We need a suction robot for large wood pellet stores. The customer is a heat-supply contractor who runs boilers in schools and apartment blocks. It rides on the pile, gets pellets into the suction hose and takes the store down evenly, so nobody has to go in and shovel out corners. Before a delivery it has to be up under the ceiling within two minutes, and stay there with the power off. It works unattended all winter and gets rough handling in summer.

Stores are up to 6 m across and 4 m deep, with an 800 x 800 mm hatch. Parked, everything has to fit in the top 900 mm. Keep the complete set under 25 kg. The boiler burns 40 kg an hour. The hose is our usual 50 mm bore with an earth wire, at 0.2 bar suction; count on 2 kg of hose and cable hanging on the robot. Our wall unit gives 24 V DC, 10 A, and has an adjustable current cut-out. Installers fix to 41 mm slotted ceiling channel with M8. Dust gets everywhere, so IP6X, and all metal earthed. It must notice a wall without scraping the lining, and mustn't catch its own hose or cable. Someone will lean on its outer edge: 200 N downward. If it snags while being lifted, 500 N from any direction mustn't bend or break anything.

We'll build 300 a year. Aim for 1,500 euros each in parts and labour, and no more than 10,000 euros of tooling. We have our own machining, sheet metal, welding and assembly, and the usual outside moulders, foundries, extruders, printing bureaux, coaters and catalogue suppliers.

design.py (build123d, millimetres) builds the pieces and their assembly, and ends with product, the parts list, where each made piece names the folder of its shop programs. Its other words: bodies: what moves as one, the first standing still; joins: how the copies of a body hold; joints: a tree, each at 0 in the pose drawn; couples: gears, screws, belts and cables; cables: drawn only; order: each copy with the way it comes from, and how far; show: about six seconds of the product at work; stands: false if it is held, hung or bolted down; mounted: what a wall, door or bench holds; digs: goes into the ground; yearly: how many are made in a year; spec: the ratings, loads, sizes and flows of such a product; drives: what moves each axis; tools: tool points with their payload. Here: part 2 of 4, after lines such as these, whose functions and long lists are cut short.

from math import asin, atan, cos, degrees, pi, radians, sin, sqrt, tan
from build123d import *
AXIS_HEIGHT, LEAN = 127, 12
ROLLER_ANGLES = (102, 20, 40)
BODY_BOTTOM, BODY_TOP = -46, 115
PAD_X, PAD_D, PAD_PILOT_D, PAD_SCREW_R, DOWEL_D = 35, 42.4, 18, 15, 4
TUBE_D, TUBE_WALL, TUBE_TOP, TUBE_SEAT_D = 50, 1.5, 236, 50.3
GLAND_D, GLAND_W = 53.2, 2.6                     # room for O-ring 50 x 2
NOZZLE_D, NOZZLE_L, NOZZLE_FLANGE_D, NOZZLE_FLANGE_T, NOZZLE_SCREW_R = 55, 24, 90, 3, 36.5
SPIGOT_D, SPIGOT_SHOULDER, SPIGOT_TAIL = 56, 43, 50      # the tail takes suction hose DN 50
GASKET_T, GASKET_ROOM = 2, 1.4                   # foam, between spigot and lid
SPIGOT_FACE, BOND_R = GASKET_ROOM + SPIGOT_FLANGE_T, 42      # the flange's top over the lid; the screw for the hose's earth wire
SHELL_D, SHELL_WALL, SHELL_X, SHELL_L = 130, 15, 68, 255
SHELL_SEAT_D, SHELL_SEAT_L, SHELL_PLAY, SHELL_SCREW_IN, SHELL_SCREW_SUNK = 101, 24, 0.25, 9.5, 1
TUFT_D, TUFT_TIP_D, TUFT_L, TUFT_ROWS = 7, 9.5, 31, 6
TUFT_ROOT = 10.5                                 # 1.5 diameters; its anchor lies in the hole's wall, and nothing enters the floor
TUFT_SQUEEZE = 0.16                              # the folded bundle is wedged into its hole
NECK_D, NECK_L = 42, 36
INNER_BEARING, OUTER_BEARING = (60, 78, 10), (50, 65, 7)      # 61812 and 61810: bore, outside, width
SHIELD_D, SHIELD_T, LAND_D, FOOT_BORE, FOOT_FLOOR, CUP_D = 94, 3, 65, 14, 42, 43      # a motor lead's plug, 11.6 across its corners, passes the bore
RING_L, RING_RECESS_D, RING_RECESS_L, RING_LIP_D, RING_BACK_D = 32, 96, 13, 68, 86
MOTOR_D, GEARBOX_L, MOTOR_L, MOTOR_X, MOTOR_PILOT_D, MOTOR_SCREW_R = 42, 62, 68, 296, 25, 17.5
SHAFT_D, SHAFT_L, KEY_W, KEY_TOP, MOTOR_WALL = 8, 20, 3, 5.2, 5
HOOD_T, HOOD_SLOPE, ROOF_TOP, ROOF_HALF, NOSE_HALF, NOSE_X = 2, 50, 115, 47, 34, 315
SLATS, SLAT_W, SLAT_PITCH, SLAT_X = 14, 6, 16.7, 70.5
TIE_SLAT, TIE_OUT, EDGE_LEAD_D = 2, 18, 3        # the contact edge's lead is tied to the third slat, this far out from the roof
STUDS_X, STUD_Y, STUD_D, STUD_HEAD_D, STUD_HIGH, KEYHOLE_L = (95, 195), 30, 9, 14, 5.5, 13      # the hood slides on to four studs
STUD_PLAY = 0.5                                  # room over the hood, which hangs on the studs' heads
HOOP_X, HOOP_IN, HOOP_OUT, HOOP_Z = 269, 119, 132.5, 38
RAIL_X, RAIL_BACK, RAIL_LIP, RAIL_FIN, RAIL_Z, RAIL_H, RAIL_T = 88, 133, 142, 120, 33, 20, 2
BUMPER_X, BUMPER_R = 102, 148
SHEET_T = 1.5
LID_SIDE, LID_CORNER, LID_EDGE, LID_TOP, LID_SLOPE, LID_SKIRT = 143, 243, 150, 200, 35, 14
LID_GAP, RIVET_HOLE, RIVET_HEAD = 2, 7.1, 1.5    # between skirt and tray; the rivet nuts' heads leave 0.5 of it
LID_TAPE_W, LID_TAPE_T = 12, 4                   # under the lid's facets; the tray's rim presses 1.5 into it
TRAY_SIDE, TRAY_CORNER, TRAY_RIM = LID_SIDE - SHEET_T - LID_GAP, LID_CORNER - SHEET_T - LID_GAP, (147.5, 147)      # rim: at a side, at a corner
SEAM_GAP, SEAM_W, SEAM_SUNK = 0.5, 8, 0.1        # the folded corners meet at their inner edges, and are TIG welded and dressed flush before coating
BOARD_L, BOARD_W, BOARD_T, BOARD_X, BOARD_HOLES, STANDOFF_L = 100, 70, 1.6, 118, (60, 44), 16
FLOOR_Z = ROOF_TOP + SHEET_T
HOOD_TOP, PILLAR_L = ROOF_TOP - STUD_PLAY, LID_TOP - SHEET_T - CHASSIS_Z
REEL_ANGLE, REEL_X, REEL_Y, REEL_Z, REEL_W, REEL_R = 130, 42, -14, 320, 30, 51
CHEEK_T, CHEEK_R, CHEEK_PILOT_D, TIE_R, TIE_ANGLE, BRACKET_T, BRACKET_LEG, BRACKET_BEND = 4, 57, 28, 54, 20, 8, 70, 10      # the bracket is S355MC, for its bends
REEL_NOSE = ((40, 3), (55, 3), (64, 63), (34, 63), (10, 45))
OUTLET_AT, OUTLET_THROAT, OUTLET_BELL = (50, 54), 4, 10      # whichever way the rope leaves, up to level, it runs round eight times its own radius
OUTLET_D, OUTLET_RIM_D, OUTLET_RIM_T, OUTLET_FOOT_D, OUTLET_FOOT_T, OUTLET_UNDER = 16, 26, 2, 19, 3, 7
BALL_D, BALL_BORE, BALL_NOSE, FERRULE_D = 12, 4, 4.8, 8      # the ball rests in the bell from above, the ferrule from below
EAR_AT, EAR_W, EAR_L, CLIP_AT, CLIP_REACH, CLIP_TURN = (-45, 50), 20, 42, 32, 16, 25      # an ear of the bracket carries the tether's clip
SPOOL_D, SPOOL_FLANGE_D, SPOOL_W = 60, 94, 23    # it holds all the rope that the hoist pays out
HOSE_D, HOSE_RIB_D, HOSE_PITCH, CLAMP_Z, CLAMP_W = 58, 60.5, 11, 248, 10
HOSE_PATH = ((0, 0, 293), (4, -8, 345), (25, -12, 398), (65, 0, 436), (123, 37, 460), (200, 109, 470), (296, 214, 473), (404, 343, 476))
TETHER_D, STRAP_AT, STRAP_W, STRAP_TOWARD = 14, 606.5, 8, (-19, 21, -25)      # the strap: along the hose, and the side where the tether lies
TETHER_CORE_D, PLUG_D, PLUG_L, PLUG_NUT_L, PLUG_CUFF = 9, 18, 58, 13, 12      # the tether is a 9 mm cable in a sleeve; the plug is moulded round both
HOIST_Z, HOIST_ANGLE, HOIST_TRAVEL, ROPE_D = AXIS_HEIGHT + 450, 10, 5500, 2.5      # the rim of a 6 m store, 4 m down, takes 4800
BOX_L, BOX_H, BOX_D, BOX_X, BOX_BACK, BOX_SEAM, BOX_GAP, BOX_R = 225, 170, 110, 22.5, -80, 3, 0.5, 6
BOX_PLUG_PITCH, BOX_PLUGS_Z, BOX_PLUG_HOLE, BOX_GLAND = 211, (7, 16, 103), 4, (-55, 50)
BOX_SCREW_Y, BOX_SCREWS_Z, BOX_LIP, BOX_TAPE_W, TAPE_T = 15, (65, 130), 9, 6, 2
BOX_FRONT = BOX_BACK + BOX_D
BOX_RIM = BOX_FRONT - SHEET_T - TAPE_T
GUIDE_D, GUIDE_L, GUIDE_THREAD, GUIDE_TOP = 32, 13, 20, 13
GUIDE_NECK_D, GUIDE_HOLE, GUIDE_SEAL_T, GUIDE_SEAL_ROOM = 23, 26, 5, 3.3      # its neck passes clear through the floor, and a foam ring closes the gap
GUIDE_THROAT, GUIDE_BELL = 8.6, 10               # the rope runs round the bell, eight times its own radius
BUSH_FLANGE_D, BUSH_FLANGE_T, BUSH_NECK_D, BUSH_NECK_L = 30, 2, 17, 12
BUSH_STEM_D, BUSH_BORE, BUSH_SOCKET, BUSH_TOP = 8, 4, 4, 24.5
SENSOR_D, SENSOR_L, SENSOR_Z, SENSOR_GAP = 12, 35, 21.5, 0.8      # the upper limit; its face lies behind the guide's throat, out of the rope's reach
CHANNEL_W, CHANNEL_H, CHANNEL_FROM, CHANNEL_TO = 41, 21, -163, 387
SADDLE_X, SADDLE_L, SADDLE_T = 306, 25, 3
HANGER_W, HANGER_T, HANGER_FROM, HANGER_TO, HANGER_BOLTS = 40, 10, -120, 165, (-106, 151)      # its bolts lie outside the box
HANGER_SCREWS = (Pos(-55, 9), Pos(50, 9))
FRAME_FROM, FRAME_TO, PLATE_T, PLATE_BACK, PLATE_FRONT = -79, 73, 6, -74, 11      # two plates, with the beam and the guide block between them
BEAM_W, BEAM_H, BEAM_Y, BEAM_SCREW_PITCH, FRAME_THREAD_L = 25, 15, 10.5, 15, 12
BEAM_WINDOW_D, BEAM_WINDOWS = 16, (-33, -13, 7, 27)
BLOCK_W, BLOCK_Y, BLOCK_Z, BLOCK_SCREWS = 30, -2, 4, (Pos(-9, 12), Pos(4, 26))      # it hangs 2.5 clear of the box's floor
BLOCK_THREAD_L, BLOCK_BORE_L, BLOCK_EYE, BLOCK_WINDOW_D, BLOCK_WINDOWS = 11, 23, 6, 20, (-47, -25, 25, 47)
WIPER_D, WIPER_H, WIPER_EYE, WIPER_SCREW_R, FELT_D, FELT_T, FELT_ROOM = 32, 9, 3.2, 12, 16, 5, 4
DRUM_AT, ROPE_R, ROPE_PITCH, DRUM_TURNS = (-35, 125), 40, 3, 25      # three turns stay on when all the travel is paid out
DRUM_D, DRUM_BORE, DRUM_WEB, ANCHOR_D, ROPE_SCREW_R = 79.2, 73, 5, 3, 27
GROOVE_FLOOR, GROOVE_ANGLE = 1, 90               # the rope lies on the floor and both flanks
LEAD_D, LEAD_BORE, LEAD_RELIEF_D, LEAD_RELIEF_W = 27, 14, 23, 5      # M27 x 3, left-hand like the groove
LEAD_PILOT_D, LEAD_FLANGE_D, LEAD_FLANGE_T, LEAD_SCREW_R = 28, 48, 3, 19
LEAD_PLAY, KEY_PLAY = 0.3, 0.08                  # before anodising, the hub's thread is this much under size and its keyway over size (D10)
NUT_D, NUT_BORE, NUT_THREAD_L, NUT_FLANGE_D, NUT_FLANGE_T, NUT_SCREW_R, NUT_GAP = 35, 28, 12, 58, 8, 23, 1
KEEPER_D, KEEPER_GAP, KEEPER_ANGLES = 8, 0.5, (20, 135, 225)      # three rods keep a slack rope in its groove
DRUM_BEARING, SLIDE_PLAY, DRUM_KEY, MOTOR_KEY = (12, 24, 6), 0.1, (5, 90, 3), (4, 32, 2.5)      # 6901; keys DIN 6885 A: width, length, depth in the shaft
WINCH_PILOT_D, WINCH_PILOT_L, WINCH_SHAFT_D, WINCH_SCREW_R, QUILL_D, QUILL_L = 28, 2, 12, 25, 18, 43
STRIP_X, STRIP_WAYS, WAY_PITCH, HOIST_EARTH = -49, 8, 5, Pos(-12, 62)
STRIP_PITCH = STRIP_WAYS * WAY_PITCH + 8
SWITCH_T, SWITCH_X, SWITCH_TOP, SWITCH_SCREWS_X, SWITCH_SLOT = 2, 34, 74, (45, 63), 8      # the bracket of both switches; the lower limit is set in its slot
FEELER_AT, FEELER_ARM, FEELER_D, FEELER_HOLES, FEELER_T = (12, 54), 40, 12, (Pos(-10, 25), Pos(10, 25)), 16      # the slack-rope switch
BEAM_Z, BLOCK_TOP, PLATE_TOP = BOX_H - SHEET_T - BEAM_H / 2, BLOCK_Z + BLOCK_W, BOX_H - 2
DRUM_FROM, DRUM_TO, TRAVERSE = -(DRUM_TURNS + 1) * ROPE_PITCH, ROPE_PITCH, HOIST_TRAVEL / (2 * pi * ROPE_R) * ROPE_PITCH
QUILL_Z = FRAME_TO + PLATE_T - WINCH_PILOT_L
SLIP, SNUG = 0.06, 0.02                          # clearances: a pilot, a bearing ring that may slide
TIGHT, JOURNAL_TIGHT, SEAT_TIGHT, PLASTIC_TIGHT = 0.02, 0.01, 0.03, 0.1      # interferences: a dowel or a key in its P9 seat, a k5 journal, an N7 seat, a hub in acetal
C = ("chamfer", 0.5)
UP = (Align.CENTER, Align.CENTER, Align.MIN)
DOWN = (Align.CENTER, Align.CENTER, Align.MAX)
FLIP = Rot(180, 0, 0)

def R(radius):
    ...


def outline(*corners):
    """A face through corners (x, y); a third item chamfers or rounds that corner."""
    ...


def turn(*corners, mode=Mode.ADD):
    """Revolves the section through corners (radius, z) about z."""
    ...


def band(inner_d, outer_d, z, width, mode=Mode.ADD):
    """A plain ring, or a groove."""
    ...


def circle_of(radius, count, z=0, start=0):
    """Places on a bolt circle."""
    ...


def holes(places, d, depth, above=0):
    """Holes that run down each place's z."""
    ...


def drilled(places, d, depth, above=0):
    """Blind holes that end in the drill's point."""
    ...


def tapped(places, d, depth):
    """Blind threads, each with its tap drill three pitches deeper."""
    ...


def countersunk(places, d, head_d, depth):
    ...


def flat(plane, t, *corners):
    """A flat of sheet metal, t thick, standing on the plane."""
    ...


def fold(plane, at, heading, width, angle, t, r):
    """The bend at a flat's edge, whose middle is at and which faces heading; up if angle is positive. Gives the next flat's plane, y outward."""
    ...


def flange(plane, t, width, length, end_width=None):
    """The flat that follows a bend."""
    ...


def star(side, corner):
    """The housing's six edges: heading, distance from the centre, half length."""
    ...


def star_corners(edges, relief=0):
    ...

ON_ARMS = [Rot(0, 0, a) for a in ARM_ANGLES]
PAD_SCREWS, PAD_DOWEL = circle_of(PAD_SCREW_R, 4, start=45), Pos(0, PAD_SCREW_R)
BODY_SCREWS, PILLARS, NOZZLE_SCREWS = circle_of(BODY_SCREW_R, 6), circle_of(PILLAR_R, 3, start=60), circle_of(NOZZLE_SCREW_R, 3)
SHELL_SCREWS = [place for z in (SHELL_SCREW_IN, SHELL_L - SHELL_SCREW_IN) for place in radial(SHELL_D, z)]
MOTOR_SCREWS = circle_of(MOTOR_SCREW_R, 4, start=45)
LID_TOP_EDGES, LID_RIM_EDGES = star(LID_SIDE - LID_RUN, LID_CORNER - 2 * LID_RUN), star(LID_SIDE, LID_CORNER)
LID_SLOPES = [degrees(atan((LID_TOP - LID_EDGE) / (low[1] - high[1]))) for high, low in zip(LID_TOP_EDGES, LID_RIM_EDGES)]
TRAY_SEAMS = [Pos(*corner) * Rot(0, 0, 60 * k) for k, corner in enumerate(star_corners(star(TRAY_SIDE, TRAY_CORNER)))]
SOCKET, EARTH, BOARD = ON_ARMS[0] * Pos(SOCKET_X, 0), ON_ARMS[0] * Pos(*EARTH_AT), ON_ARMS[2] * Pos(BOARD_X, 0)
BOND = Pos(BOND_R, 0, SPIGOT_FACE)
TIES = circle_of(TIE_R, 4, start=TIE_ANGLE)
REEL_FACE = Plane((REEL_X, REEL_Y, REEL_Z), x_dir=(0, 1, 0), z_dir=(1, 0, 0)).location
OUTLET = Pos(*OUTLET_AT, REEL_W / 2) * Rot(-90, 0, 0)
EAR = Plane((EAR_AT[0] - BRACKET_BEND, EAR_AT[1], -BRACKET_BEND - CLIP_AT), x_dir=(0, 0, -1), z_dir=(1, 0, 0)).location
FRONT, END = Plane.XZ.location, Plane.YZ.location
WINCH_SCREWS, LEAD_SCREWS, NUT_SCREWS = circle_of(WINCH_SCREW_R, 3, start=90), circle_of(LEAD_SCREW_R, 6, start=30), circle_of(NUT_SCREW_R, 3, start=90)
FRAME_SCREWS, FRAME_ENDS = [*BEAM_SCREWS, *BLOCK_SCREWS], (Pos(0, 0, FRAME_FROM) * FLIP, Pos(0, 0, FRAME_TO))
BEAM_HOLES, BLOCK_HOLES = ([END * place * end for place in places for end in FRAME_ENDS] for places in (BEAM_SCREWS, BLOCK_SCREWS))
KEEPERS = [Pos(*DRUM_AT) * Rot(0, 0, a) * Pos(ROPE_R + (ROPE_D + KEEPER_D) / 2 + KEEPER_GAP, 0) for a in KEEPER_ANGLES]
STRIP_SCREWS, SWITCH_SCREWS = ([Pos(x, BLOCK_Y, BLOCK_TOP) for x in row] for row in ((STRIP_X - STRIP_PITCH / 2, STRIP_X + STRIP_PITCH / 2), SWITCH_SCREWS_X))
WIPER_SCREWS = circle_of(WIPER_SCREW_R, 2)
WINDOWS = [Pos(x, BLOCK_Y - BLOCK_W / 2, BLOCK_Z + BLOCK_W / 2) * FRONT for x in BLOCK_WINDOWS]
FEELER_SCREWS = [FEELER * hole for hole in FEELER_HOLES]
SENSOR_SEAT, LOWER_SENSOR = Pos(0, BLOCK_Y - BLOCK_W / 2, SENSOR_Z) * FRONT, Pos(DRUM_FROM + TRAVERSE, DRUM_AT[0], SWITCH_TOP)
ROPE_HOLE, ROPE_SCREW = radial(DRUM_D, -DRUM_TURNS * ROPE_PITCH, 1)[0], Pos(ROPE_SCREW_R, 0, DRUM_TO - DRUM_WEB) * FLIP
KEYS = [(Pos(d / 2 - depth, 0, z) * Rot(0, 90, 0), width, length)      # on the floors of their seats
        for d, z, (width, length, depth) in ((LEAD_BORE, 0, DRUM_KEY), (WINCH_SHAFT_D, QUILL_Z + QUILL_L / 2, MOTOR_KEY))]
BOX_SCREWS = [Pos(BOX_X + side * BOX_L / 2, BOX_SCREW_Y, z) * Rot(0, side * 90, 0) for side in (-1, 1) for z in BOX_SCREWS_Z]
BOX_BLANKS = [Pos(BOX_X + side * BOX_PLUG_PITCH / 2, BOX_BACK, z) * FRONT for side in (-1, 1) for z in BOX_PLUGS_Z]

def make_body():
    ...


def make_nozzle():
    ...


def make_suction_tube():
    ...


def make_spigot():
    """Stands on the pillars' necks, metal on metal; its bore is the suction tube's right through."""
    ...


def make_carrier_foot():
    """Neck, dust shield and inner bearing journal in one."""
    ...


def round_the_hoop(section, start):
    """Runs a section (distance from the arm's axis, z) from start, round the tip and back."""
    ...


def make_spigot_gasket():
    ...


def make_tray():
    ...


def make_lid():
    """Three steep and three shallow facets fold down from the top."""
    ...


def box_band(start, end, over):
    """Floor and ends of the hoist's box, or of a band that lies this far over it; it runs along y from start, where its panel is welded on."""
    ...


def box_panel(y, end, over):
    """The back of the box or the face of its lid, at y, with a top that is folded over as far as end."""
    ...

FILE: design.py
def make_box_back():
    with BuildPart() as back:
        box_panel(BOX_BACK, BOX_RIM, 0)
        holes([place * Pos(0, 0, BOX_H) for place in HANGER_SCREWS], 9, SHEET_T)
        holes(BOX_BLANKS, BOX_PLUG_HOLE, SHEET_T)
    return back.part


def make_hoist_lid():
    with BuildPart() as lid:
        box_panel(BOX_FRONT, BOX_FRONT - BOX_LIP, SHEET_T + BOX_GAP)
    return lid.part


def make_lid_band():
    over = SHEET_T + BOX_GAP
    with BuildPart() as rim:
        box_band(BOX_FRONT - SHEET_T, BOX_SEAM, over)
        holes([Pos(0, 0, 0)], GUIDE_D + 3, over)
        holes(BOX_SCREWS, 4.5, 0, above=over)
        with Locations((BOX_X, 0, BOX_H - BOX_GAP)):      # passes under the hanger
            Box(2 * BOX_L, HANGER_W + 2 * BOX_GAP, over, align=UP, mode=Mode.SUBTRACT)
    return rim.part


def make_hanger():
    """Lies on the box and holds the winch in it, so that the hoist goes up to its channel closed, as one unit."""
    with BuildPart() as hanger:
        with Locations(((HANGER_FROM + HANGER_TO) / 2, 0)):
            Box(HANGER_TO - HANGER_FROM, HANGER_W, HANGER_T, align=UP)
        holes([Pos(x, 0, HANGER_T) for x in HANGER_BOLTS], 9, HANGER_T)
        countersunk([place * Pos(0, 0, HANGER_T) for place in HANGER_SCREWS], 9, 17.92, HANGER_T)
    return hanger.part


def make_beam():
    """Hangs under the hanger and carries both winch plates."""
    with BuildPart() as beam:
        with Locations((FRAME_FROM, BEAM_Y, BEAM_Z)):
            Box(FRAME_TO - FRAME_FROM, BEAM_W, BEAM_H, align=(Align.MIN, Align.CENTER, Align.CENTER))
        holes([place * Pos(0, 0, BEAM_Z + BEAM_H / 2) for place in HANGER_SCREWS], 8, BEAM_H)
        holes([Pos(x, BEAM_Y, BEAM_Z + BEAM_H / 2) for x in BEAM_WINDOWS], BEAM_WINDOW_D, BEAM_H)
        tapped(BEAM_HOLES, 5, FRAME_THREAD_L)
    return beam.part


def winch_plate():
    """What both plates share; z points out of the frame, or into it. The front edge steps back to pass the lid's screws."""
    lip, step, heel = BEAM_Y + BEAM_W / 2 + 2, BOX_SCREWS_Z[1] + 3, BLOCK_Y - BLOCK_W / 2 - 5
    flat(Plane.XY, PLATE_T, (heel, BLOCK_Z, R(2)), (PLATE_FRONT, BLOCK_Z, R(2)), (PLATE_FRONT, step, R(6)), (lip, step + lip - PLATE_FRONT, R(6)), (lip, PLATE_TOP, R(2)),
         (PLATE_BACK, PLATE_TOP, R(10)), (PLATE_BACK, DRUM_AT[1] - ROPE_R, R(10)), (heel, DRUM_AT[1] - 1.5 * ROPE_R, R(20)))


def make_motor_plate():
    outside, axis = Pos(0, 0, PLATE_T), Pos(*DRUM_AT)
    with BuildPart() as plate:
        winch_plate()
        holes([axis * FLIP], WINCH_PILOT_D, PLATE_T)
        countersunk([axis * place * FLIP for place in WINCH_SCREWS], 6.6, 13.44, PLATE_T)
        countersunk([place * outside for place in FRAME_SCREWS], 5.5, 11.2, PLATE_T)
        countersunk([place * outside for place in KEEPERS], 4.5, 8.96, PLATE_T)
    return plate.part


def make_outer_plate():
    """The bearing floats in it; the motor locates the shaft."""
    axis = Pos(*DRUM_AT)
    with BuildPart() as plate:
        winch_plate()
        holes([axis * FLIP], DRUM_BEARING[1] + SNUG, PLATE_T)
        countersunk([place * FLIP for place in FRAME_SCREWS], 5.5, 11.2, PLATE_T)
        countersunk([place * FLIP for place in (*KEEPERS, *[axis * screw for screw in NUT_SCREWS])], 4.5, 8.96, PLATE_T)
        holes([HOIST_EARTH * FLIP], 4, PLATE_T)
    return plate.part


def make_keeper():
    with BuildPart() as rod:
        turn((0, FRAME_FROM), (KEEPER_D / 2, FRAME_FROM, C), (KEEPER_D / 2, FRAME_TO, C), (0, FRAME_TO))
        tapped(FRAME_ENDS, 4, FRAME_THREAD_L)
    return rod.part


def shaft_body(stock=0):
    """It steps down toward both ends: drum and bearing go on over the journal, and the other end is drawn into the motor's hollow shaft."""
    start, end, edge = FRAME_FROM - DRUM_BEARING[2], QUILL_Z + QUILL_L - 0.5, ("chamfer", 0.3)
    journal, slide, seat = (DRUM_BEARING[0] + JOURNAL_TIGHT + stock) / 2, min(LEAD_BORE - SLIDE_PLAY + stock, LEAD_BORE) / 2, (WINCH_SHAFT_D - SNUG + stock) / 2
    turn((0, start), (journal, start, C), (journal, FRAME_FROM), (slide, FRAME_FROM, edge), (slide, QUILL_Z, edge), (seat, QUILL_Z), (seat, end, C), (0, end))
    return end


def make_winch_shaft():
    with BuildPart() as shaft:
        end = shaft_body()
        for floor, width, length in KEYS:
            with BuildSketch(floor):
                SlotOverall(length, width - TIGHT)
            extrude(amount=width, mode=Mode.SUBTRACT)
        tapped([Pos(0, 0, end)], 5, FRAME_THREAD_L)
    return shaft.part


def keyway_top(bore, key):
    """DIN 6885: 0.3 of room over the key."""
    width, _, depth = key
    return bore / 2 + width - depth + 0.3


def keyway(bore, key, z, length, play=0):
    with Locations((0, 0, z)):
        Box(keyway_top(bore, key), key[0] + play, length, align=(Align.MIN, Align.CENTER, Align.MIN), mode=Mode.SUBTRACT)


def make_drum_hub():
    """Slides on the shaft's long key, greased; its thread turns in the lead nut, and moves the drum on by one groove a turn."""
    web, end, pilot = DRUM_TO - DRUM_WEB, DRUM_TO + LEAD_FLANGE_T, (LEAD_PILOT_D - SLIP) / 2
    with BuildPart() as hub:
        turn((LEAD_BORE / 2, DRUM_FROM, C), (LEAD_D / 2, DRUM_FROM, ("chamfer", 1.5)), (LEAD_D / 2, web), (pilot, web), (pilot, DRUM_TO),
             (LEAD_FLANGE_D / 2, DRUM_TO), (LEAD_FLANGE_D / 2, end), (LEAD_BORE / 2, end, C))
        band(LEAD_RELIEF_D, LEAD_PILOT_D, web - LEAD_RELIEF_W, LEAD_RELIEF_W, Mode.SUBTRACT)
        keyway(LEAD_BORE, DRUM_KEY, DRUM_FROM, end - DRUM_FROM, KEY_PLAY)
        countersunk([place * Pos(0, 0, end) for place in LEAD_SCREWS], 4.5, 8.96, LEAD_FLANGE_T)
    return hub.part


def make_lead_nut():
    """Stands on the outer plate and reaches into the drum; only its tip has the thread."""
    tip, flange_top = DRUM_TO - DRUM_WEB - NUT_GAP, FRAME_FROM + NUT_FLANGE_T
    with BuildPart() as nut:
        turn((NUT_BORE / 2, FRAME_FROM, C), (NUT_FLANGE_D / 2, FRAME_FROM, C), (NUT_FLANGE_D / 2, flange_top, C), (NUT_D / 2, flange_top), (NUT_D / 2, tip, C),
             (LEAD_D / 2, tip), (LEAD_D / 2, tip - NUT_THREAD_L), (NUT_BORE / 2, tip - NUT_THREAD_L))
        holes([place * Pos(0, 0, flange_top) for place in NUT_SCREWS], 4, NUT_FLANGE_T)
    return nut.part


def drum_cup():
    web, edge = DRUM_TO - DRUM_WEB, ("chamfer", 1)
    turn((DRUM_BORE / 2, DRUM_FROM, C), (DRUM_D / 2, DRUM_FROM, edge), (DRUM_D / 2, DRUM_TO, edge), (LEAD_PILOT_D / 2, DRUM_TO, C), (LEAD_PILOT_D / 2, web), (DRUM_BORE / 2, web))


def make_drum():
    """A cup with a left-hand groove. The rope's end goes in through the wall and lies with a spliced eye round a screw in the web."""
    root, top = ROPE_R - ROPE_D / 2, DRUM_D / 2 + 0.1
    floor, mouth = GROOVE_FLOOR / 2, GROOVE_FLOOR / 2 + (top - root) * tan(radians(GROOVE_ANGLE / 2))
    with BuildPart() as one_turn:
        sweep(Plane.XZ * outline((root, -floor), (top, -mouth), (top, mouth), (root, floor)), Helix(ROPE_PITCH, ROPE_PITCH, root, lefthand=True), is_frenet=True)
    with BuildPart() as drum:
        drum_cup()
        for k in range(-DRUM_TURNS - 2, 2):
            add(Pos(0, 0, k * ROPE_PITCH) * one_turn.part, mode=Mode.SUBTRACT)
        holes([ROPE_HOLE], ANCHOR_D, (DRUM_D - DRUM_BORE) / 2 + 1)
        holes([ROPE_SCREW, *[place * Pos(0, 0, DRUM_TO) for place in LEAD_SCREWS]], 4, DRUM_WEB)
    return drum.part


def make_guide_block():
    """Takes the rope's side pull from the guide into both plates, so the box's floor carries none."""
    under = Pos(0, 0, BLOCK_Z) * FLIP
    with BuildPart() as block:
        with Locations((FRAME_FROM, BLOCK_Y, BLOCK_Z)):
            Box(FRAME_TO - FRAME_FROM, BLOCK_W, BLOCK_W, align=(Align.MIN, Align.CENTER, Align.MIN))
        holes(WINDOWS, BLOCK_WINDOW_D, BLOCK_W)
        drilled([under], GUIDE_THREAD - 1.5, BLOCK_BORE_L)
        holes([under], GUIDE_THREAD, BLOCK_THREAD_L)
        holes([under], BLOCK_EYE, BLOCK_W)
        holes([SENSOR_SEAT], SENSOR_D, BLOCK_W / 2)
        tapped(BLOCK_HOLES, 5, FRAME_THREAD_L)
        tapped([*STRIP_SCREWS, *[place * Pos(0, 0, BLOCK_TOP) for place in WIPER_SCREWS]], 3, 7)
        tapped(SWITCH_SCREWS, 4, 7)
    return block.part


def make_wiper_cap():
    """Presses the felt on to the block and round the rope; its eye keeps the rope's side pull off the felt."""
    with BuildPart() as cap:
        turn((FELT_D / 2, 0, C), (WIPER_D / 2, 0, C), (WIPER_D / 2, WIPER_H, C), (WIPER_EYE / 2, WIPER_H, R(3)), (WIPER_EYE / 2, FELT_ROOM, C), (FELT_D / 2, FELT_ROOM))
        holes([place * FLIP for place in WIPER_SCREWS], 3.4, WIPER_H)
    return cap.part


def make_switch_bracket():
    """Stands on the guide block. Its web carries the slack-rope switch, and its top the lower limit, under the drum."""
    t, front, back, half = SWITCH_T, BLOCK_Y + BLOCK_W / 2, BLOCK_Y - BLOCK_W / 2, SENSOR_D
    foot, root, high = Plane.XY.offset(BLOCK_TOP), SWITCH_X + 2 * t, SWITCH_TOP - BLOCK_TOP - 4 * t
    shelf = DRUM_AT[0] - BLOCK_Y
    with BuildPart() as bracket:
        flat(foot, t, (root, back), (SWITCH_SCREWS_X[1] + 6, back, R(3)), (SWITCH_SCREWS_X[1] + 6, front, R(3)), (root, front))
        web = fold(foot, (root, BLOCK_Y), 180, BLOCK_W, 90, t, t)
        flat(web, t, (BLOCK_W / 2, 0), (BLOCK_W / 2, high / 2, R(6)), (0, high, R(3)), (shelf - half, high), (shelf - half, high - 8, R(6)), (-BLOCK_W / 2 - 3, 0, R(1)))
        flange(fold(web, (shelf, high), 90, 2 * half, -90, t, t), t, 2 * half, SWITCH_X - t - LOWER_SENSOR.position.X + half + SWITCH_SLOT / 2)
        with BuildSketch(LOWER_SENSOR):
            SlotCenterToCenter(SWITCH_SLOT, SENSOR_D + 0.4)
        extrude(amount=-t, mode=Mode.SUBTRACT)
        holes([place * FLIP for place in (*SWITCH_SCREWS, *FEELER_SCREWS)], 4.5, t)
    return bracket.part


def make_rope_guide():
    """A fixed fairlead with a bell mouth all round; thread M20 x 1.5. Its neck seats on the guide block."""
    throat, neck = GUIDE_THROAT / 2, GUIDE_NECK_D / 2
    with BuildPart() as guide:
        turn((throat, -GUIDE_L, R(GUIDE_BELL)), (GUIDE_D / 2, -GUIDE_L, R(1.5)), (GUIDE_D / 2, -GUIDE_SEAL_ROOM), (neck, -GUIDE_SEAL_ROOM), (neck, BLOCK_Z),
             (GUIDE_THREAD / 2, BLOCK_Z), (GUIDE_THREAD / 2, GUIDE_TOP, ("chamfer", 1)), (throat, GUIDE_TOP, R(3)))
        band(GUIDE_THREAD - 2.3, GUIDE_THREAD + 2, BLOCK_Z, 2, Mode.SUBTRACT)
    return guide.part


def make_guide_seal():
    with BuildPart() as seal:
        band(GUIDE_NECK_D, GUIDE_D, 0, GUIDE_SEAL_T)
    return seal.part


def make_stop_bush():
    """Rides loose on the rope, on the buffer spring. Its stem rises through the guide to the limit sensor."""
    stem, under, bottom, bore, socket = BUSH_STEM_D / 2, -GUIDE_L - BUSH_FLANGE_T, -GUIDE_L - BUSH_NECK_L, BUSH_BORE / 2, (SPRING_D - 0.1) / 2
    with BuildPart() as bush:
        turn((bore, bottom + BUSH_SOCKET, R(1.2)), (socket, bottom + BUSH_SOCKET), (socket, bottom, C), (BUSH_NECK_D / 2, bottom, C), (BUSH_NECK_D / 2, under),
             (BUSH_FLANGE_D / 2, under, C), (BUSH_FLANGE_D / 2, -GUIDE_L), (stem, -GUIDE_L, R(2)), (stem, BUSH_TOP, R(0.7)), (bore, BUSH_TOP, R(1.2)))
    return bush.part


def in_bell(d):
    """How far from the swivel's throat the centre of a ball comes to rest."""
    return sqrt((OUTLET_BELL + d / 2) ** 2 - (OUTLET_BELL + OUTLET_THROAT / 2) ** 2)


ROBOT = Pos(0, 0, AXIS_HEIGHT) * Rot(0, LEAN, 0)
REEL = ROBOT * Rot(0, 0, REEL_ANGLE) * REEL_FACE
SWIVEL = REEL * Pos(0, 0, BRACKET_T) * OUTLET
BALL = Pos((SWIVEL * Pos(0, 0, in_bell(BALL_D))).position)
HOIST = Pos(BALL.position.X, BALL.position.Y, HOIST_Z) * Rot(0, 0, HOIST_ANGLE)
SPRING_D, SPRING_WIRE, SPRING_COILS, SPRING_SEAT = 12, 1.4, 9, 3
SPRING_L = HOIST_Z - GUIDE_L - BUSH_NECK_L + BUSH_SOCKET - BALL.position.Z - SPRING_SEAT


def make_reel_ball():
    """The buffer spring's foot. It rides loose on the rope and only rests in the bell, so that it follows the rope and never bends it."""
    ball, bore, seat, top = BALL_D / 2, BALL_BORE / 2, SPRING_D / 2 - SPRING_WIRE + 0.05, SPRING_SEAT + BUSH_SOCKET
    with BuildPart() as foot:
        with BuildSketch(Plane.XZ) as section:
            with BuildLine():
                nose = CenterArc((0, 0), ball, 0, -degrees(asin(BALL_NOSE / ball)))
                Polyline(nose @ 1, (bore, -BALL_NOSE), (bore, top), (seat, top), (seat, SPRING_SEAT), (ball, SPRING_SEAT), nose @ 0)
            make_face()
            chamfer(section.vertices().sort_by_distance((seat, top, 0))[0], 0.5)
            fillet(section.vertices().group_by(Axis.X)[0], 1.2)
        revolve(axis=Axis.Z)
    return foot.part


def make_buffer_spring():
    with BuildPart() as spring:
        band(SPRING_D - 2 * SPRING_WIRE, SPRING_D, 0, SPRING_L)
    return spring.part


# ---------------------------------------------------------------- bought pieces

def hexagon(across, z, height, mode=Mode.ADD):
    extrude(Pos(0, 0, z) * outline(*[(across / sqrt(3) * cos(k * pi / 3), across / sqrt(3) * sin(k * pi / 3)) for k in range(6)]), height, dir=(0, 0, 1), mode=mode)


HEADS = {"ISO4762": {3: (5.5, 3, 2.5), 4: (7, 4, 3), 5: (8.5, 5, 4), 6: (10, 6, 5)},      # head across, head height, key
         "ISO7380": {3: (5.7, 1.65, 2), 4: (7.6, 2.2, 2.5), 5: (9.5, 2.75, 3)},
         "ISO10642": {4: (8.96, 2.48, 2.5), 5: (11.2, 3.1, 3), 6: (13.44, 3.72, 4), 8: (17.92, 4.96, 5)}}


def make_screw(standard, d, length):
    across, high, key = HEADS[standard][d]
    head = {"ISO4762": ((d / 2, 0), (across / 2, 0), (across / 2, high, ("chamfer", d / 12)), (0, high)),
            "ISO7380": ((d / 2, 0), (across / 2, 0), (across / 2, 0.15 * high), (0.4 * across, 0.65 * high), (0.24 * across, high), (0, high)),
            "ISO10642": ((d / 2, -high), (across / 2, 0), (0, 0))}[standard]
    with BuildPart() as screw:
        turn((0, -length), (d / 2, -length, ("chamfer", d / 10)), *head)
        hexagon(key, head[-1][1] - 0.6 * high, high, Mode.SUBTRACT)
    return screw.part


def make_bolt(d, length, across, high):
    with BuildPart() as bolt:
        Cylinder(d / 2, length, align=DOWN)
        hexagon(across, 0, high)
    return bolt.part


def make_stud():
    """A shoulder screw with a low head."""
    shoulder = HOOD_T + STUD_PLAY
    with BuildPart() as stud:
        turn((0, -8), (2.5, -8, C), (2.5, 0), (STUD_D / 2, 0), (STUD_D / 2, shoulder), (STUD_HEAD_D / 2, shoulder, C), (STUD_HEAD_D / 2, STUD_HIGH, R(1.5)), (0, STUD_HIGH))
        hexagon(3, STUD_HIGH - 2.5, 2.5, Mode.SUBTRACT)
    return stud.part

def make_washer(bore, outside, t):
    with BuildPart() as washer:
        band(bore, outside, 0, t)
    return washer.part


def make_set_screw(d, length):
    with BuildPart() as screw:
        turn((0, -length), (d / 2, -length, C), (d / 2, 0), (0, 0))
        hexagon(d / 2, -2, 2, Mode.SUBTRACT)
    return screw.part


def make_nut(d, across, high, collar=0):
    with BuildPart() as nut:
        hexagon(across, 0, high)
        if collar:
            band(d, across - 0.4, high, collar)
        holes([FLIP], d, high)
    return nut.part


def make_clinch_nut(d, shank_d, body_d):
    with BuildPart() as nut:
        band(d, shank_d, -0.9, 0.9)
        band(d, body_d, 0, 2)
    return nut.part


def make_standoff():
    with BuildPart() as standoff:
        band(3, 4.2, 0, STANDOFF_L)
    return standoff.part


def make_bearing(bore, outside, width):
    """Inner ring, and outer ring with its balls and seals."""
    split_d = bore + (outside - bore) / 3
    with BuildPart() as inner:
        turn((bore / 2, 0, C), (split_d / 2, 0), (split_d / 2, width), (bore / 2, width, C))
    with BuildPart() as outer:
        turn((split_d / 2, 0), (outside / 2, 0, C), (outside / 2, width, C), (split_d / 2, width))
        for z in (0, width - 0.3):
            band(split_d, outside - (outside - bore) / 3, z, 0.3, Mode.SUBTRACT)
    return inner.part, outer.part


def make_dowel(d, length):
    with BuildPart() as dowel:
        turn((0, 0), (d / 2, 0, ("chamfer", 0.4)), (d / 2, length, ("chamfer", 0.4)), (0, length))
    return dowel.part


def make_circlip(inner_d, outer_d, t, gap=8):
    with BuildPart() as clip:
        band(inner_d, outer_d, 0, t)
        Box(outer_d, gap, t, align=(Align.MIN, Align.CENTER, Align.MIN), mode=Mode.SUBTRACT)
    return clip.part


def make_o_ring(bore, cord):
    with BuildPart() as ring:
        Torus((bore + cord) / 2, cord / 2)
    return ring.part


def make_v_ring():
    r, reach = LAND_D / 2, SHELL_X + RING_RECESS_L - PAD_X - NECK_L - SHIELD_T
    with BuildPart() as ring:
        turn((r - 0.4, 0), (r + 3.5, 0), (r + 5, 4), (r + 1.5, 4.6), (r + 5.5, reach - 0.7), (r + 5, reach + 0.3), (r + 4, reach + 0.3), (r - 0.4, 5.5))
    return ring.part


def make_tuft():
    """A bundle of filaments, folded over an anchor that bites into the wall of its hole; it spreads toward the tip."""
    with BuildPart() as tuft:
        turn((0, -TUFT_ROOT), ((TUFT_D + TUFT_SQUEEZE) / 2, -TUFT_ROOT), ((TUFT_D + TUFT_SQUEEZE) / 2, 2), (TUFT_TIP_D / 2, TUFT_L, R(1.5)), (0, TUFT_L))
    return tuft.part


def make_gearmotor():
    with BuildPart() as motor:
        back = -GEARBOX_L - MOTOR_L
        turn((0, back), (7, back), (7, back + 3), (MOTOR_D / 2 - 0.5, back + 3, R(2)), (MOTOR_D / 2 - 0.5, -GEARBOX_L), (MOTOR_D / 2, -GEARBOX_L),
             (MOTOR_D / 2, 0, C), ((MOTOR_PILOT_D - SLIP) / 2, 0), ((MOTOR_PILOT_D - SLIP) / 2, 2), (0, 2))
        with Locations((0, 13, back + 3)):      # the lead's plug
            Box(10, 8, 12, align=DOWN)
        holes([Pos(0, 0, 2)], SHAFT_D + 0.04, 16)
        holes([Pos(0, 0, 3.05 - 14)], SHAFT_D + 4.2, 3.1)
        holes(MOTOR_SCREWS, 4, 9)
    return motor.part


def make_keyed_shaft(d, inside, length, key_w, key_top, key_l):
    """A gear motor's shaft."""
    with BuildPart() as shaft:
        turn((0, -inside), (d / 2 + 2, -inside), (d / 2 + 2, 3 - inside), (d / 2 - 0.01, 3 - inside), (d / 2 - 0.01, length, C), (0, length))
        with Locations((0, 0, length - 1)):
            Box(key_top, key_w - 0.02, key_l, align=(Align.MIN, Align.CENTER, Align.MAX))
    return shaft.part


def make_key(width, length):
    with BuildPart() as key:
        with BuildSketch():
            SlotOverall(length, width)
        extrude(amount=width)
    return key.part


def make_contact_edge():
    back, low, high, neck = RAIL_BACK + RAIL_T, RAIL_T, RAIL_H - RAIL_T, RAIL_LIP - RAIL_T
    with BuildSketch() as section:
        with BuildLine():
            nose = ThreePointArc((RAIL_LIP + 0.2, low + 0.6), (BUMPER_R, RAIL_H / 2), (RAIL_LIP + 0.2, high - 0.6))
            Polyline(nose @ 1, (neck, high - 0.6), (neck, high), (back, high), (back, low), (neck, low), (neck, low + 0.6), nose @ 0)
        make_face()
        with Locations((RAIL_LIP - 0.5, RAIL_H / 2)):
            Circle(4.5, mode=Mode.SUBTRACT)
    with BuildPart() as edge:
        round_the_hoop(section.sketch, BUMPER_X + 6)
        with Locations(*[(BUMPER_X + 3, side * (back + BUMPER_R) / 2, RAIL_H / 2) for side in (-1, 1)]):      # end plugs
            Box(6, BUMPER_R - back, high - low - 1.4)
    return edge.part


def make_foam_tape():
    """A face seal: it lies under the lid's facets, all round, and the lid sets it straight down on the tray's rim."""
    edge, slopes = SHEET_T + 1, [cos(radians(slope)) for slope in LID_SLOPES[:2]]
    with BuildPart() as tape:
        with BuildSketch():
            Polygon(*star_corners(star(LID_SIDE - edge, LID_CORNER - edge)), align=None)
            Polygon(*star_corners(star(*[far - edge - LID_TAPE_W * slope for far, slope in zip((LID_SIDE, LID_CORNER), slopes)])), align=None, mode=Mode.SUBTRACT)
        extrude(amount=LID_TOP)
        add(under_facets(SHEET_T), mode=Mode.INTERSECT)
        add(under_facets(SHEET_T + LID_TAPE_T), mode=Mode.SUBTRACT)
    return tape.part


def under_facets(depth):
    """All that lies this far under the lid's six facets."""
    with BuildPart() as form:
        Cylinder(2 * LID_CORNER, LID_TOP, align=UP)
        for (heading, far, _), slope in zip(LID_RIM_EDGES, LID_SLOPES):
            split(bisect_by=Plane(Rot(0, 0, heading) * Pos(far, 0, LID_EDGE) * Rot(0, slope, 0)).offset(-depth), keep=Keep.BOTTOM)
    return form.part


def make_rivet_nut():
    """With a closed end, as set in the tray's wall; its rounded head leads the lid's skirt past."""
    shank = RIVET_HOLE / 2
    with BuildPart() as nut:
        turn((2.5, RIVET_HEAD), (5, RIVET_HEAD, R(1.2)), (5, 0), (shank, 0), (shank, -SHEET_T), (4.5, -SHEET_T), (4.5, -3, R(1)), (3.5, -3), (3.5, -14, C),
             (0, -14), (0, -12.5), (2.5, -12.5))
    return nut.part


def lid_form(inset):
    low, chord = LID_EDGE - LID_SKIRT, lambda bend: max(inset, 2 * SHEET_T * (1 / cos(radians(bend / 2)) - 1) + 3 * SEAM_SUNK)
    with BuildPart() as form:
        flat(Plane.XY.offset(low), LID_TOP - inset - low, *star_corners(star(LID_SIDE - inset, LID_CORNER - inset)))
        for (heading, near, _), (_, far, _), slope in zip(LID_TOP_EDGES, LID_RIM_EDGES, LID_SLOPES):
            for x, z, tilt, under in ((near, LID_TOP, slope / 2, chord(slope)), (far, LID_EDGE, slope, inset), (far, LID_EDGE, 45 + slope / 2, chord(90 - slope))):
                split(bisect_by=Plane(Rot(0, 0, heading) * Pos(x, 0, z) * Rot(0, tilt, 0)).offset(-under), keep=Keep.BOTTOM)
    return form.part


def make_lid_seam(left=False):
    """The weld in a corner of the lid, from its top to the skirt's edge."""
    high, low = (Vector(star_corners(edges)[0]) for edges in (LID_TOP_EDGES, LID_RIM_EDGES))
    with BuildPart() as seam:
        with BuildSketch():
            SlotCenterPoint((high + low) / 2, low, SEAM_W)
        extrude(amount=LID_TOP)
        add(lid_form(SEAM_SUNK), mode=Mode.INTERSECT)
        add([lid_form(SHEET_T - SEAM_SUNK), Pos(0, 0, LID_TOP - SHEET_T) * make_lid()], mode=Mode.SUBTRACT)
        if left:
            mirror(about=Plane.XZ, mode=Mode.REPLACE)
    return seam.part


def tray_form(inset):
    """All that lies this far inside the tray's outside."""
    with BuildPart() as form:
        flat(Plane.XY.offset(inset), min(TRAY_RIM) - ROOF_TOP - inset, *star_corners(star(TRAY_SIDE - inset, TRAY_CORNER - inset)))
        if inset < SHEET_T / 2:
            fillet(form.edges().group_by(Axis.Z)[0], 2 * SHEET_T)
    return form.part


def make_tray_seam():
    """The weld in a corner of the tray, from the floor to the rim."""
    corner = TRAY_SEAMS[0].inverse()
    with BuildPart() as seam:
        Cylinder(SEAM_W, min(TRAY_RIM) - ROOF_TOP - 2 * SEAM_SUNK, align=UP)
        add(corner * tray_form(SEAM_SUNK), mode=Mode.INTERSECT)
        add([corner * tray_form(SHEET_T - SEAM_SUNK), corner * make_tray()], mode=Mode.SUBTRACT)
    return seam.part


def make_grommet(d, hole, bore):
    with BuildPart() as grommet:
        turn((bore / 2, -2), (d / 2, -2, R(1.5)), (d / 2, 0), (hole / 2, 0), (hole / 2, SHEET_T), (hole / 2 + 0.8, SHEET_T), (hole / 2 - 0.5, SHEET_T + 2.5), (bore / 2, SHEET_T + 2.5))
    return grommet.part


def make_board_plug(length, width, height):
    """A keyed plug, latched in its header."""
    with BuildPart() as plug:
        Box(length, width, 0.6 * height, align=UP)
        Box(length - 1.5, width - 2, height, align=UP)
        with Locations((0, width / 2 - 1, 0.6 * height)):
            Box(3, 2, 0.3 * height, align=UP)
    return plug.part


def make_cable_lug():
    with BuildPart() as lug:
        band(4.3, 8, 0, 0.8)
        with Locations((3, 0, 0)):
            Box(6, 4, 0.8, align=(Align.MIN, Align.CENTER, Align.MIN))
        with Locations(Pos(12, 0, 2.2) * Rot(0, 90, 0)):
            Cylinder(2.2, 8)
    return lug.part


def make_socket():
    """M12 power socket in an M16 x 1.5 panel thread; it goes in from inside with its leads on, and its flange seals."""
    with BuildPart() as socket:
        hexagon(19, -SHEET_T - 5, 5)
        turn((0, -10), (8, -10), (8, 7), (7, 7), (7, 20), (6, 20), (6, 29, C), (0, 29))
    return socket.part


def make_plug():
    """Moulded on to the cable; its cuff holds the end of the sleeve."""
    body, cuff, grip = PLUG_D / 2, PLUG_L - PLUG_CUFF, PLUG_NUT_L + 14
    with BuildPart() as plug:
        turn((0, 9), (5.5, 9), (5.5, PLUG_NUT_L), (body - 1, PLUG_NUT_L, C), (body - 1, grip), (body, grip + 3), (body, PLUG_L, R(1)), (TETHER_D / 2, PLUG_L),
             (TETHER_D / 2, cuff), (TETHER_CORE_D / 2, cuff), (TETHER_CORE_D / 2, grip), (0, grip))
    return plug.part


def make_plug_nut():
    with BuildPart() as nut:
        turn((6, 0), (7.5, 0, C), (7.5, PLUG_NUT_L, C), (5.5, PLUG_NUT_L), (5.5, 9), (6, 9))
        with Locations(*circle_of(7.7, 12, 2)):
            Cylinder(0.6, 9, align=UP, mode=Mode.SUBTRACT)
    return nut.part


def make_tether_clip():
    """A rubber-lined P-clip, about its screw; the tether runs along y."""
    outer = TETHER_D / 2 + 2
    with BuildPart() as clip:
        with BuildSketch(Plane.XZ):
            with Locations((CLIP_REACH, outer)):
                Circle(outer)
            Polygon((-7, 0), (CLIP_REACH, 0), (CLIP_REACH, 2), (-7, 2), align=None)
            with Locations((CLIP_REACH, outer)):
                Circle(TETHER_D / 2, mode=Mode.SUBTRACT)
        extrude(amount=7.5, both=True)
        holes([FLIP], 5.3, 2)
    return clip.part


def hose_line():
    start = Vector(0, 0, LID_TOP + SPIGOT_SHOULDER)
    bend = Edge.make_spline([Vector(p) for p in HOSE_PATH], [Vector(0, 0, 1), (Vector(HOSE_PATH[-1]) - Vector(HOSE_PATH[-2])).normalized()])
    return Wire([Edge.make_line(start, HOSE_PATH[0]), bend])


def make_hose():
    """The first loop of the suction hose, with the ribs of its earthing wire."""
    line = hose_line()

    def ring(along, d):
        tangent = line.tangent_at(along / line.length)
        return Wire.make_circle(d / 2, Plane(line.position_at(along / line.length), x_dir=tangent.cross(Vector(-0.6, 0.8, 0)), z_dir=tangent))

    first, ribs = CLAMP_Z + CLAMP_W - LID_TOP - SPIGOT_SHOULDER + 3, int(line.length / HOSE_PITCH) - 2
    skin = [(0, HOSE_D), *[(first + k * HOSE_PITCH + off, d) for k in range(ribs) for off, d in ((0, HOSE_D), (HOSE_PITCH / 2, HOSE_RIB_D))]]
    bore = [(along, TUBE_D) for along, _ in skin[::2]]
    with BuildPart() as hose:
        add(Solid.make_loft([ring(*row) for row in skin], ruled=True))
        add(Solid.make_loft([ring(*row) for row in bore], ruled=True), mode=Mode.SUBTRACT)
    return hose.part


def strap_place():
    line = hose_line()
    tangent, toward = line.tangent_at(STRAP_AT / line.length), Vector(STRAP_TOWARD)
    return Plane(line.position_at(STRAP_AT / line.length), x_dir=toward - tangent * toward.dot(tangent), z_dir=tangent).location


def make_hose_strap():
    """Holds the tether against the hose."""
    hose, tether = HOSE_RIB_D / 2, TETHER_D / 2
    slant = (hose - tether) / (hose + tether)
    with BuildPart() as strap:
        with BuildSketch():
            for over, mode in ((1.2, Mode.ADD), (0, Mode.SUBTRACT)):
                touch = [(x + (r + over) * slant, (r + over) * sqrt(1 - slant ** 2)) for x, r in ((0, hose), (hose + tether, tether))]
                Polygon(*touch, *[(x, -y) for x, y in reversed(touch)], align=None, mode=mode)
                Circle(hose + over, mode=mode)
                with Locations((hose + tether, 0)):
                    Circle(tether + over, mode=mode)
        extrude(amount=STRAP_W / 2, both=True)
    return strap.part


def make_hose_clamp():
    with BuildPart() as clamp:
        band(HOSE_D - 1, HOSE_D + 3, 0, CLAMP_W)
        with Locations(Pos(HOSE_D / 2 + 5.5, 0, CLAMP_W / 2) * Rot(90, 0, 0)):
            Cylinder(4.8, 30)
            Cylinder(3, 44)
    return clamp.part


def make_cable_tie(length, width):
    with BuildPart() as tie:
        with BuildSketch():
            RectangleRounded(length + 2, width + 2, 1.2)
            with Locations((length / 2 + 2.5, 0)):
                Rectangle(4, 4)
            Rectangle(length, width, mode=Mode.SUBTRACT)
        extrude(amount=3.5)
    return tie.part


def make_reel():
    """The case of the spring reel; the rope runs from its spool out through the swivel in the nose."""
    x, under = OUTLET_AT[0], OUTLET_AT[1] - OUTLET_UNDER
    with BuildPart() as reel:
        with BuildSketch():
            Circle(REEL_R)
            add(outline(*REEL_NOSE))
            with Locations(*TIES[:2]):      # the two lower tie screws pass outside it
                Circle(4)
                Circle(2.25, mode=Mode.SUBTRACT)
        extrude(amount=REEL_W)
        with Locations((0, 0, REEL_W / 2)):
            Cylinder(SPOOL_FLANGE_D / 2 + 0.5, SPOOL_W + 0.6, mode=Mode.SUBTRACT)
            Cylinder(CHEEK_PILOT_D / 2 - 0.15, REEL_W + 2 * CHEEK_T)
        extrude(Pos(0, 0, REEL_W / 2) * outline((x - 7, under), (x - 25, under - 22), (x - 5, under - 32), (x + 6, under)), SPOOL_W / 2 - 1.5, both=True, mode=Mode.SUBTRACT)
        holes([OUTLET], OUTLET_D + 0.1, OUTLET_UNDER, above=OUTLET_BELL)
        holes([OUTLET * Pos(0, 0, OUTLET_BELL)], OUTLET_RIM_D + 0.4, OUTLET_RIM_T + 0.1)
        holes([OUTLET * Pos(0, 0, OUTLET_FOOT_T - OUTLET_UNDER)], OUTLET_FOOT_D + 0.4, OUTLET_FOOT_T + 0.2)
    return reel.part


def make_reel_spool():
    """Its spiral spring, which is left inside its barrel, keeps the rope taut."""
    with BuildPart() as spool:
        band(CHEEK_PILOT_D - 0.2, SPOOL_FLANGE_D, -SPOOL_W / 2, SPOOL_W)
        band(SPOOL_D, SPOOL_FLANGE_D + 2, 1.5 - SPOOL_W / 2, SPOOL_W - 3, Mode.SUBTRACT)
    return spool.part


def make_rope_swivel():
    """A polished bell mouth that turns in the reel's nose. The rope runs through it until the ferrule meets its throat; then its foot carries the robot."""
    middle, under, foot = OUTLET_THROAT / 2 + OUTLET_BELL, -OUTLET_UNDER, OUTLET_FOOT_T - OUTLET_UNDER
    with BuildPart() as swivel:
        turn((0, under), (OUTLET_FOOT_D / 2, under, C), (OUTLET_FOOT_D / 2, foot), (OUTLET_D / 2, foot), (OUTLET_D / 2, OUTLET_BELL - OUTLET_RIM_T),
             (OUTLET_RIM_D / 2, OUTLET_BELL - OUTLET_RIM_T), (OUTLET_RIM_D / 2, OUTLET_BELL, R(1)), (0, OUTLET_BELL))
        with BuildSketch(Plane.XZ):
            Rectangle(middle, 2 * OUTLET_BELL, align=(Align.MIN, Align.CENTER))
            with Locations((middle, 0)):
                Circle(OUTLET_BELL, mode=Mode.SUBTRACT)
        revolve(axis=Axis.Z, mode=Mode.SUBTRACT)
    return swivel.part


def make_ferrule():
    """The end stop, swaged on the rope."""
    with BuildPart() as ferrule:
        Sphere(FERRULE_D / 2)
        Cylinder(ROPE_D / 2, FERRULE_D, mode=Mode.SUBTRACT)
    return ferrule.part


def make_winch_motor():
    """Its face is at the origin; worm, motor and brake hang down beside the gear case."""
    pilot, worm = (WINCH_PILOT_D - SLIP) / 2, Pos(30, 25, 25.5) * Rot(90, 0, 0)
    with BuildPart() as motor:
        turn((0, -WINCH_PILOT_L), (pilot, -WINCH_PILOT_L, C), (pilot, 0), (35, 0, R(2)), (35, 40, R(8)), (0, 40))
        with Locations(worm):
            Cylinder(13, 61, align=UP)
        with Locations(worm * Pos(0, 0, 61)):
            Cylinder(25, 66, align=UP)
            Cylinder(22, 84, align=UP)      # the brake
        holes([FLIP], QUILL_D + 0.04, QUILL_L, above=WINCH_PILOT_L)
        band(QUILL_D, QUILL_D + 4.2, 17.95, 3.1, Mode.SUBTRACT)
        holes([place * FLIP for place in WINCH_SCREWS], 6, 12)
    return motor.part


def make_quill():
    """The winch motor's hollow shaft."""
    with BuildPart() as quill:
        band(WINCH_SHAFT_D, QUILL_D, 0, QUILL_L)
        band(WINCH_SHAFT_D, QUILL_D + 4, 18 + WINCH_PILOT_L, 3)
        keyway(WINCH_SHAFT_D, MOTOR_KEY, 0, QUILL_L)
    return quill.part


def make_wound_rope():
    rope, anchor, inside, web = ROPE_D / 2, ROPE_HOLE.position.Z, (DRUM_BORE - ROPE_D) / 2 - 0.1, DRUM_TO - DRUM_WEB
    with BuildPart() as wound:
        band(DRUM_D, 2 * ROPE_R + ROPE_D, anchor - ROPE_PITCH / 2, (DRUM_TURNS + 1) * ROPE_PITCH)
        with Locations(ROPE_HOLE * Pos(0, 0, rope)):
            Cylinder(rope, DRUM_D / 2 - inside + ROPE_D, align=DOWN)
        with Locations((inside, 0, anchor)):
            Cylinder(rope - 0.05, web - anchor - rope, align=UP)
        with BuildSketch(ROPE_SCREW):      # the eye
            Circle(2.1 + ROPE_D)
            SlotCenterPoint(((inside - ROPE_SCREW_R) / 2, 0), (inside - ROPE_SCREW_R, 0), ROPE_D)
            Circle(2.1, mode=Mode.SUBTRACT)
        extrude(amount=ROPE_D)
    return wound.part


def make_limit_sensor():
    """Its face is at the origin."""
    with BuildPart() as sensor:
        turn((0, 0), (SENSOR_D / 2, 0, C), (SENSOR_D / 2, SENSOR_L, C), (0, SENSOR_L))
    return sensor.part


def make_feeler_switch():
    """A compact position switch about its lever's pivot; its back lies on z = 0."""
    with BuildPart() as switch:
        flat(Plane.XY.offset(-FEELER_T), FEELER_T, (-9, -9, R(3)), (9, -9, R(3)), (9, 8), (15, 8, R(2)), (15, 58, R(2)), (-15, 58, R(2)), (-15, 8, R(2)), (-9, 8))
        holes([Pos(0, 0, -FEELER_T) * FLIP], 6.04, 10)
        holes([Pos(0, 0, -3.95)], 9.2, 2.1)
        holes(FEELER_HOLES, 4.3, FEELER_T)
    return switch.part


def make_feeler_lever():
    """The taut rope holds its roller back; when the rope goes slack, a light spring swings it over and the switch opens."""
    rope = (DRUM_AT[0] + ROPE_R) * (FEELER_AT[1] + FEELER_ARM - BLOCK_TOP - WIPER_H) / (DRUM_AT[1] - BLOCK_TOP - WIPER_H)
    lean, arm = FEELER_AT[0] - rope - (ROPE_D + FEELER_D) / 2, -FEELER_T - 2.5
    tip = (sqrt(FEELER_ARM ** 2 - lean ** 2), lean)
    with BuildPart() as lever:
        with BuildSketch(Plane.XY.offset(arm)):
            SlotCenterPoint(Vector(tip) / 2, tip, 8)
        extrude(amount=2)
        turn((0, arm), (3, arm), (3, -6), (4.5, -6), (4.5, -4), (0, -4))
        with Locations((*tip, arm)):
            Cylinder(FEELER_D / 2, SWITCH_X + arm + FEELER_D / 2, align=DOWN)
    return lever.part


def make_terminal_strip():
    with BuildPart() as strip:
        Box(STRIP_PITCH + 8, 18, 3, align=UP)
        Box(STRIP_WAYS * WAY_PITCH, 18, 12, align=UP)
        with Locations((0, 0, 12)):
            with GridLocations(WAY_PITCH, 10, STRIP_WAYS, 2):
                Hole(1.6, 3)
        holes([Pos(side * STRIP_PITCH / 2, 0, 3) for side in (-1, 1)], 3.4, 3)
    return strip.part


def make_box_tape():
    """Lies in the lid; the box's rim presses 1 into it."""
    with BuildPart() as tape:
        with BuildSketch(Plane.XZ.offset(SHEET_T - BOX_FRONT)):
            with Locations((BOX_X, BOX_H / 2)):
                RectangleRounded(BOX_L + 2 * BOX_GAP, BOX_H + 2 * BOX_GAP, BOX_R + BOX_GAP)
                RectangleRounded(BOX_L + 2 * (BOX_GAP - BOX_TAPE_W), BOX_H + 2 * (BOX_GAP - BOX_TAPE_W), 1, mode=Mode.SUBTRACT)
        extrude(amount=TAPE_T + 1)
    return tape.part


def make_gland():
    with BuildPart() as gland:
        turn((3.5, -8), (8, -8), (8, 0), (7.6, 0), (7.6, 5.5), (10.6, 5.5), (10.6, 20, R(3)), (7.6, 25), (3.5, 25))
        hexagon(19, 0, 3.5)
        holes([FLIP], 7, 4)
    return gland.part


def make_channel():
    half, t = CHANNEL_W / 2, 1.5
    side = [(half, CHANNEL_H), (half, 0), (11, 0), (11, 7), (11 + t, 7), (11 + t, t), (half - t, t), (half - t, CHANNEL_H - t)]
    with BuildPart() as channel:
        extrude(Plane.YZ.offset(CHANNEL_FROM) * outline(*side, *[(-y, z) for y, z in reversed(side)]), CHANNEL_TO - CHANNEL_FROM, dir=(1, 0, 0))
        with BuildSketch(Plane.XY.offset(CHANNEL_H)):
            with Locations(((CHANNEL_FROM + CHANNEL_TO) / 2, 0)):
                with GridLocations(50, 0, round((CHANNEL_TO - CHANNEL_FROM) / 50), 1):
                    SlotOverall(28, 11)
        extrude(amount=-t, mode=Mode.SUBTRACT)
    return channel.part


def make_saddle():
    with BuildPart() as saddle:
        with BuildSketch(Plane.YZ):
            with Locations((0, 8)):
                RectangleRounded(CHANNEL_W + 1 + 2 * SADDLE_T, 16 + 2 * SADDLE_T, SADDLE_T + 0.5)
                RectangleRounded(CHANNEL_W + 1, 16, 0.5, mode=Mode.SUBTRACT)
        extrude(amount=SADDLE_L / 2, both=True)
        split(bisect_by=Plane.XY.offset(8), keep=Keep.BOTTOM)
        holes([Location()], 9, SADDLE_T)
    return saddle.part


def make_channel_nut():
    with BuildPart() as nut:
        Box(19, 34.5, 8, align=UP)
        holes([FLIP], 8, 8)
    return nut.part


# ---------------------------------------------------------------- assembly

ARMS = [ROBOT * arm for arm in ON_ARMS]
AXLES = [arm * Rot(0, 90, 0) for arm in ARMS]                       # z along the roller
ROLLERS = [axle * Rot(0, 0, angle) for axle, angle in zip(AXLES, ROLLER_ANGLES)]
ON_BOARD = ROBOT * BOARD * Pos(0, 0, FLOOR_Z + STANDOFF_L + BOARD_T)
STRAP = ROBOT * strap_place()
WINCH = HOIST * END
DRUM = WINCH * Pos(*DRUM_AT)
PLUG, CLIP = ROBOT * SOCKET * Pos(0, 0, LID_TOP + 20), REEL * EAR * Rot(0, 0, CLIP_TURN)
HOSE_LUG, HOIST_LUG = ROBOT * Pos(0, 0, LID_TOP) * BOND * Rot(0, 0, -90), WINCH * HOIST_EARTH * Pos(0, 0, FRAME_FROM) * Rot(0, 0, 180)
UPPER_LIMIT = HOIST * Pos(0, -BUSH_STEM_D / 2 - SENSOR_GAP, SENSOR_Z) * FRONT
LOWER_LIMIT = HOIST * LOWER_SENSOR * Pos(0, 0, DRUM_AT[1] - ROPE_R - ROPE_D / 2 - SENSOR_GAP - SWITCH_TOP) * FLIP
SHELL_END, LID_FACE, FOOT_Z = SHELL_X + SHELL_L, LID_TOP + SPIGOT_FACE, HOOP_Z - HOOD_T
FIN_Z = HOOP_Z + HOOD_T + RAIL_T
TIE_SEAT = Pos(SLAT_X + TIE_SLAT * SLAT_PITCH, ROOF_HALF + TIE_OUT, HOOD_TOP - TIE_OUT * tan(radians(HOOD_SLOPE))) * Rot(90 - HOOD_SLOPE, 0, 0)


def up(z):
    return Pos(0, 0, z)


def each(frames, piece, z=0, places=(Location(),)):
    """A copy at each place, z up from it, in each frame."""
    return [frame * up(z) * place * piece for frame in frames for place in places]


def on_board(*spots):
    return [ON_BOARD * Pos(x, y) * Rot(0, 0, angle) for x, y, angle in spots]


if __name__ == "__main__":
    inner_rings, outer_rings, drum_rings = make_bearing(*INNER_BEARING), make_bearing(*OUTER_BEARING), make_bearing(*DRUM_BEARING)
    flipped = lambda places: [place * FLIP for place in places]
    hoop_screw, lock_nut = make_screw("ISO7380", 4, 12), make_nut(4, 7, 3.2, 1.8)
    clinch_m4 = make_clinch_nut(4, 5.4, 7.9)
    short_m3, short_m4, plate_screw, keeper_screw = make_screw("ISO7380", 3, 8), make_screw("ISO7380", 4, 8), make_screw("ISO10642", 5, 16), make_screw("ISO10642", 4, 14)
    panel_nut, roller_seal, sides = make_nut(16, 19, 3), make_o_ring(97, 2), [Rot(0, 0, a) for a in (0, 120, 240)]
    lug, channel_bolts = make_cable_lug(), [Pos(x, 0) for x in (*HANGER_BOLTS, SADDLE_X)]
    lid_screw, sensor, sensor_nut = make_screw("ISO7380", 5, 14), make_limit_sensor(), make_nut(SENSOR_D, 18, 6)
    sunk = [place * up(-SHELL_SCREW_SUNK) for place in SHELL_SCREWS]
    assembly = Compound(children=[
        ROBOT * make_body(),  # Central body-1
        ROBOT * up(BODY_BOTTOM) * make_nozzle(),  # Nozzle-1
        ROBOT * up(BODY_BOTTOM + NOZZLE_FLANGE_T) * make_suction_tube(),  # Suction tube-1
        ROBOT * up(LID_TOP) * make_spigot(),  # Hose spigot-1
        *each([ROBOT], make_o_ring(50, 2), GLAND_W / 2, [up(BODY_BOTTOM + NOZZLE_FLANGE_T), up(LID_TOP + GASKET_ROOM)]),  # Tube O-ring
        ROBOT * up(LID_TOP - (GASKET_T - GASKET_ROOM) / 2) * make_spigot_gasket(),  # Spigot gasket-1
        *each([ROBOT], short_m3, BODY_BOTTOM, flipped(NOZZLE_SCREWS)),  # Nozzle screw

        *each(AXLES, make_carrier_foot(), PAD_X),  # Carrier foot
        *each(AXLES, make_dowel(DOWEL_D, 10), PAD_X - 5, [PAD_DOWEL]),  # Dowel
        *each(AXLES, make_screw("ISO4762", 5, 50), PAD_X + FOOT_FLOOR, PAD_SCREWS),  # Foot screw
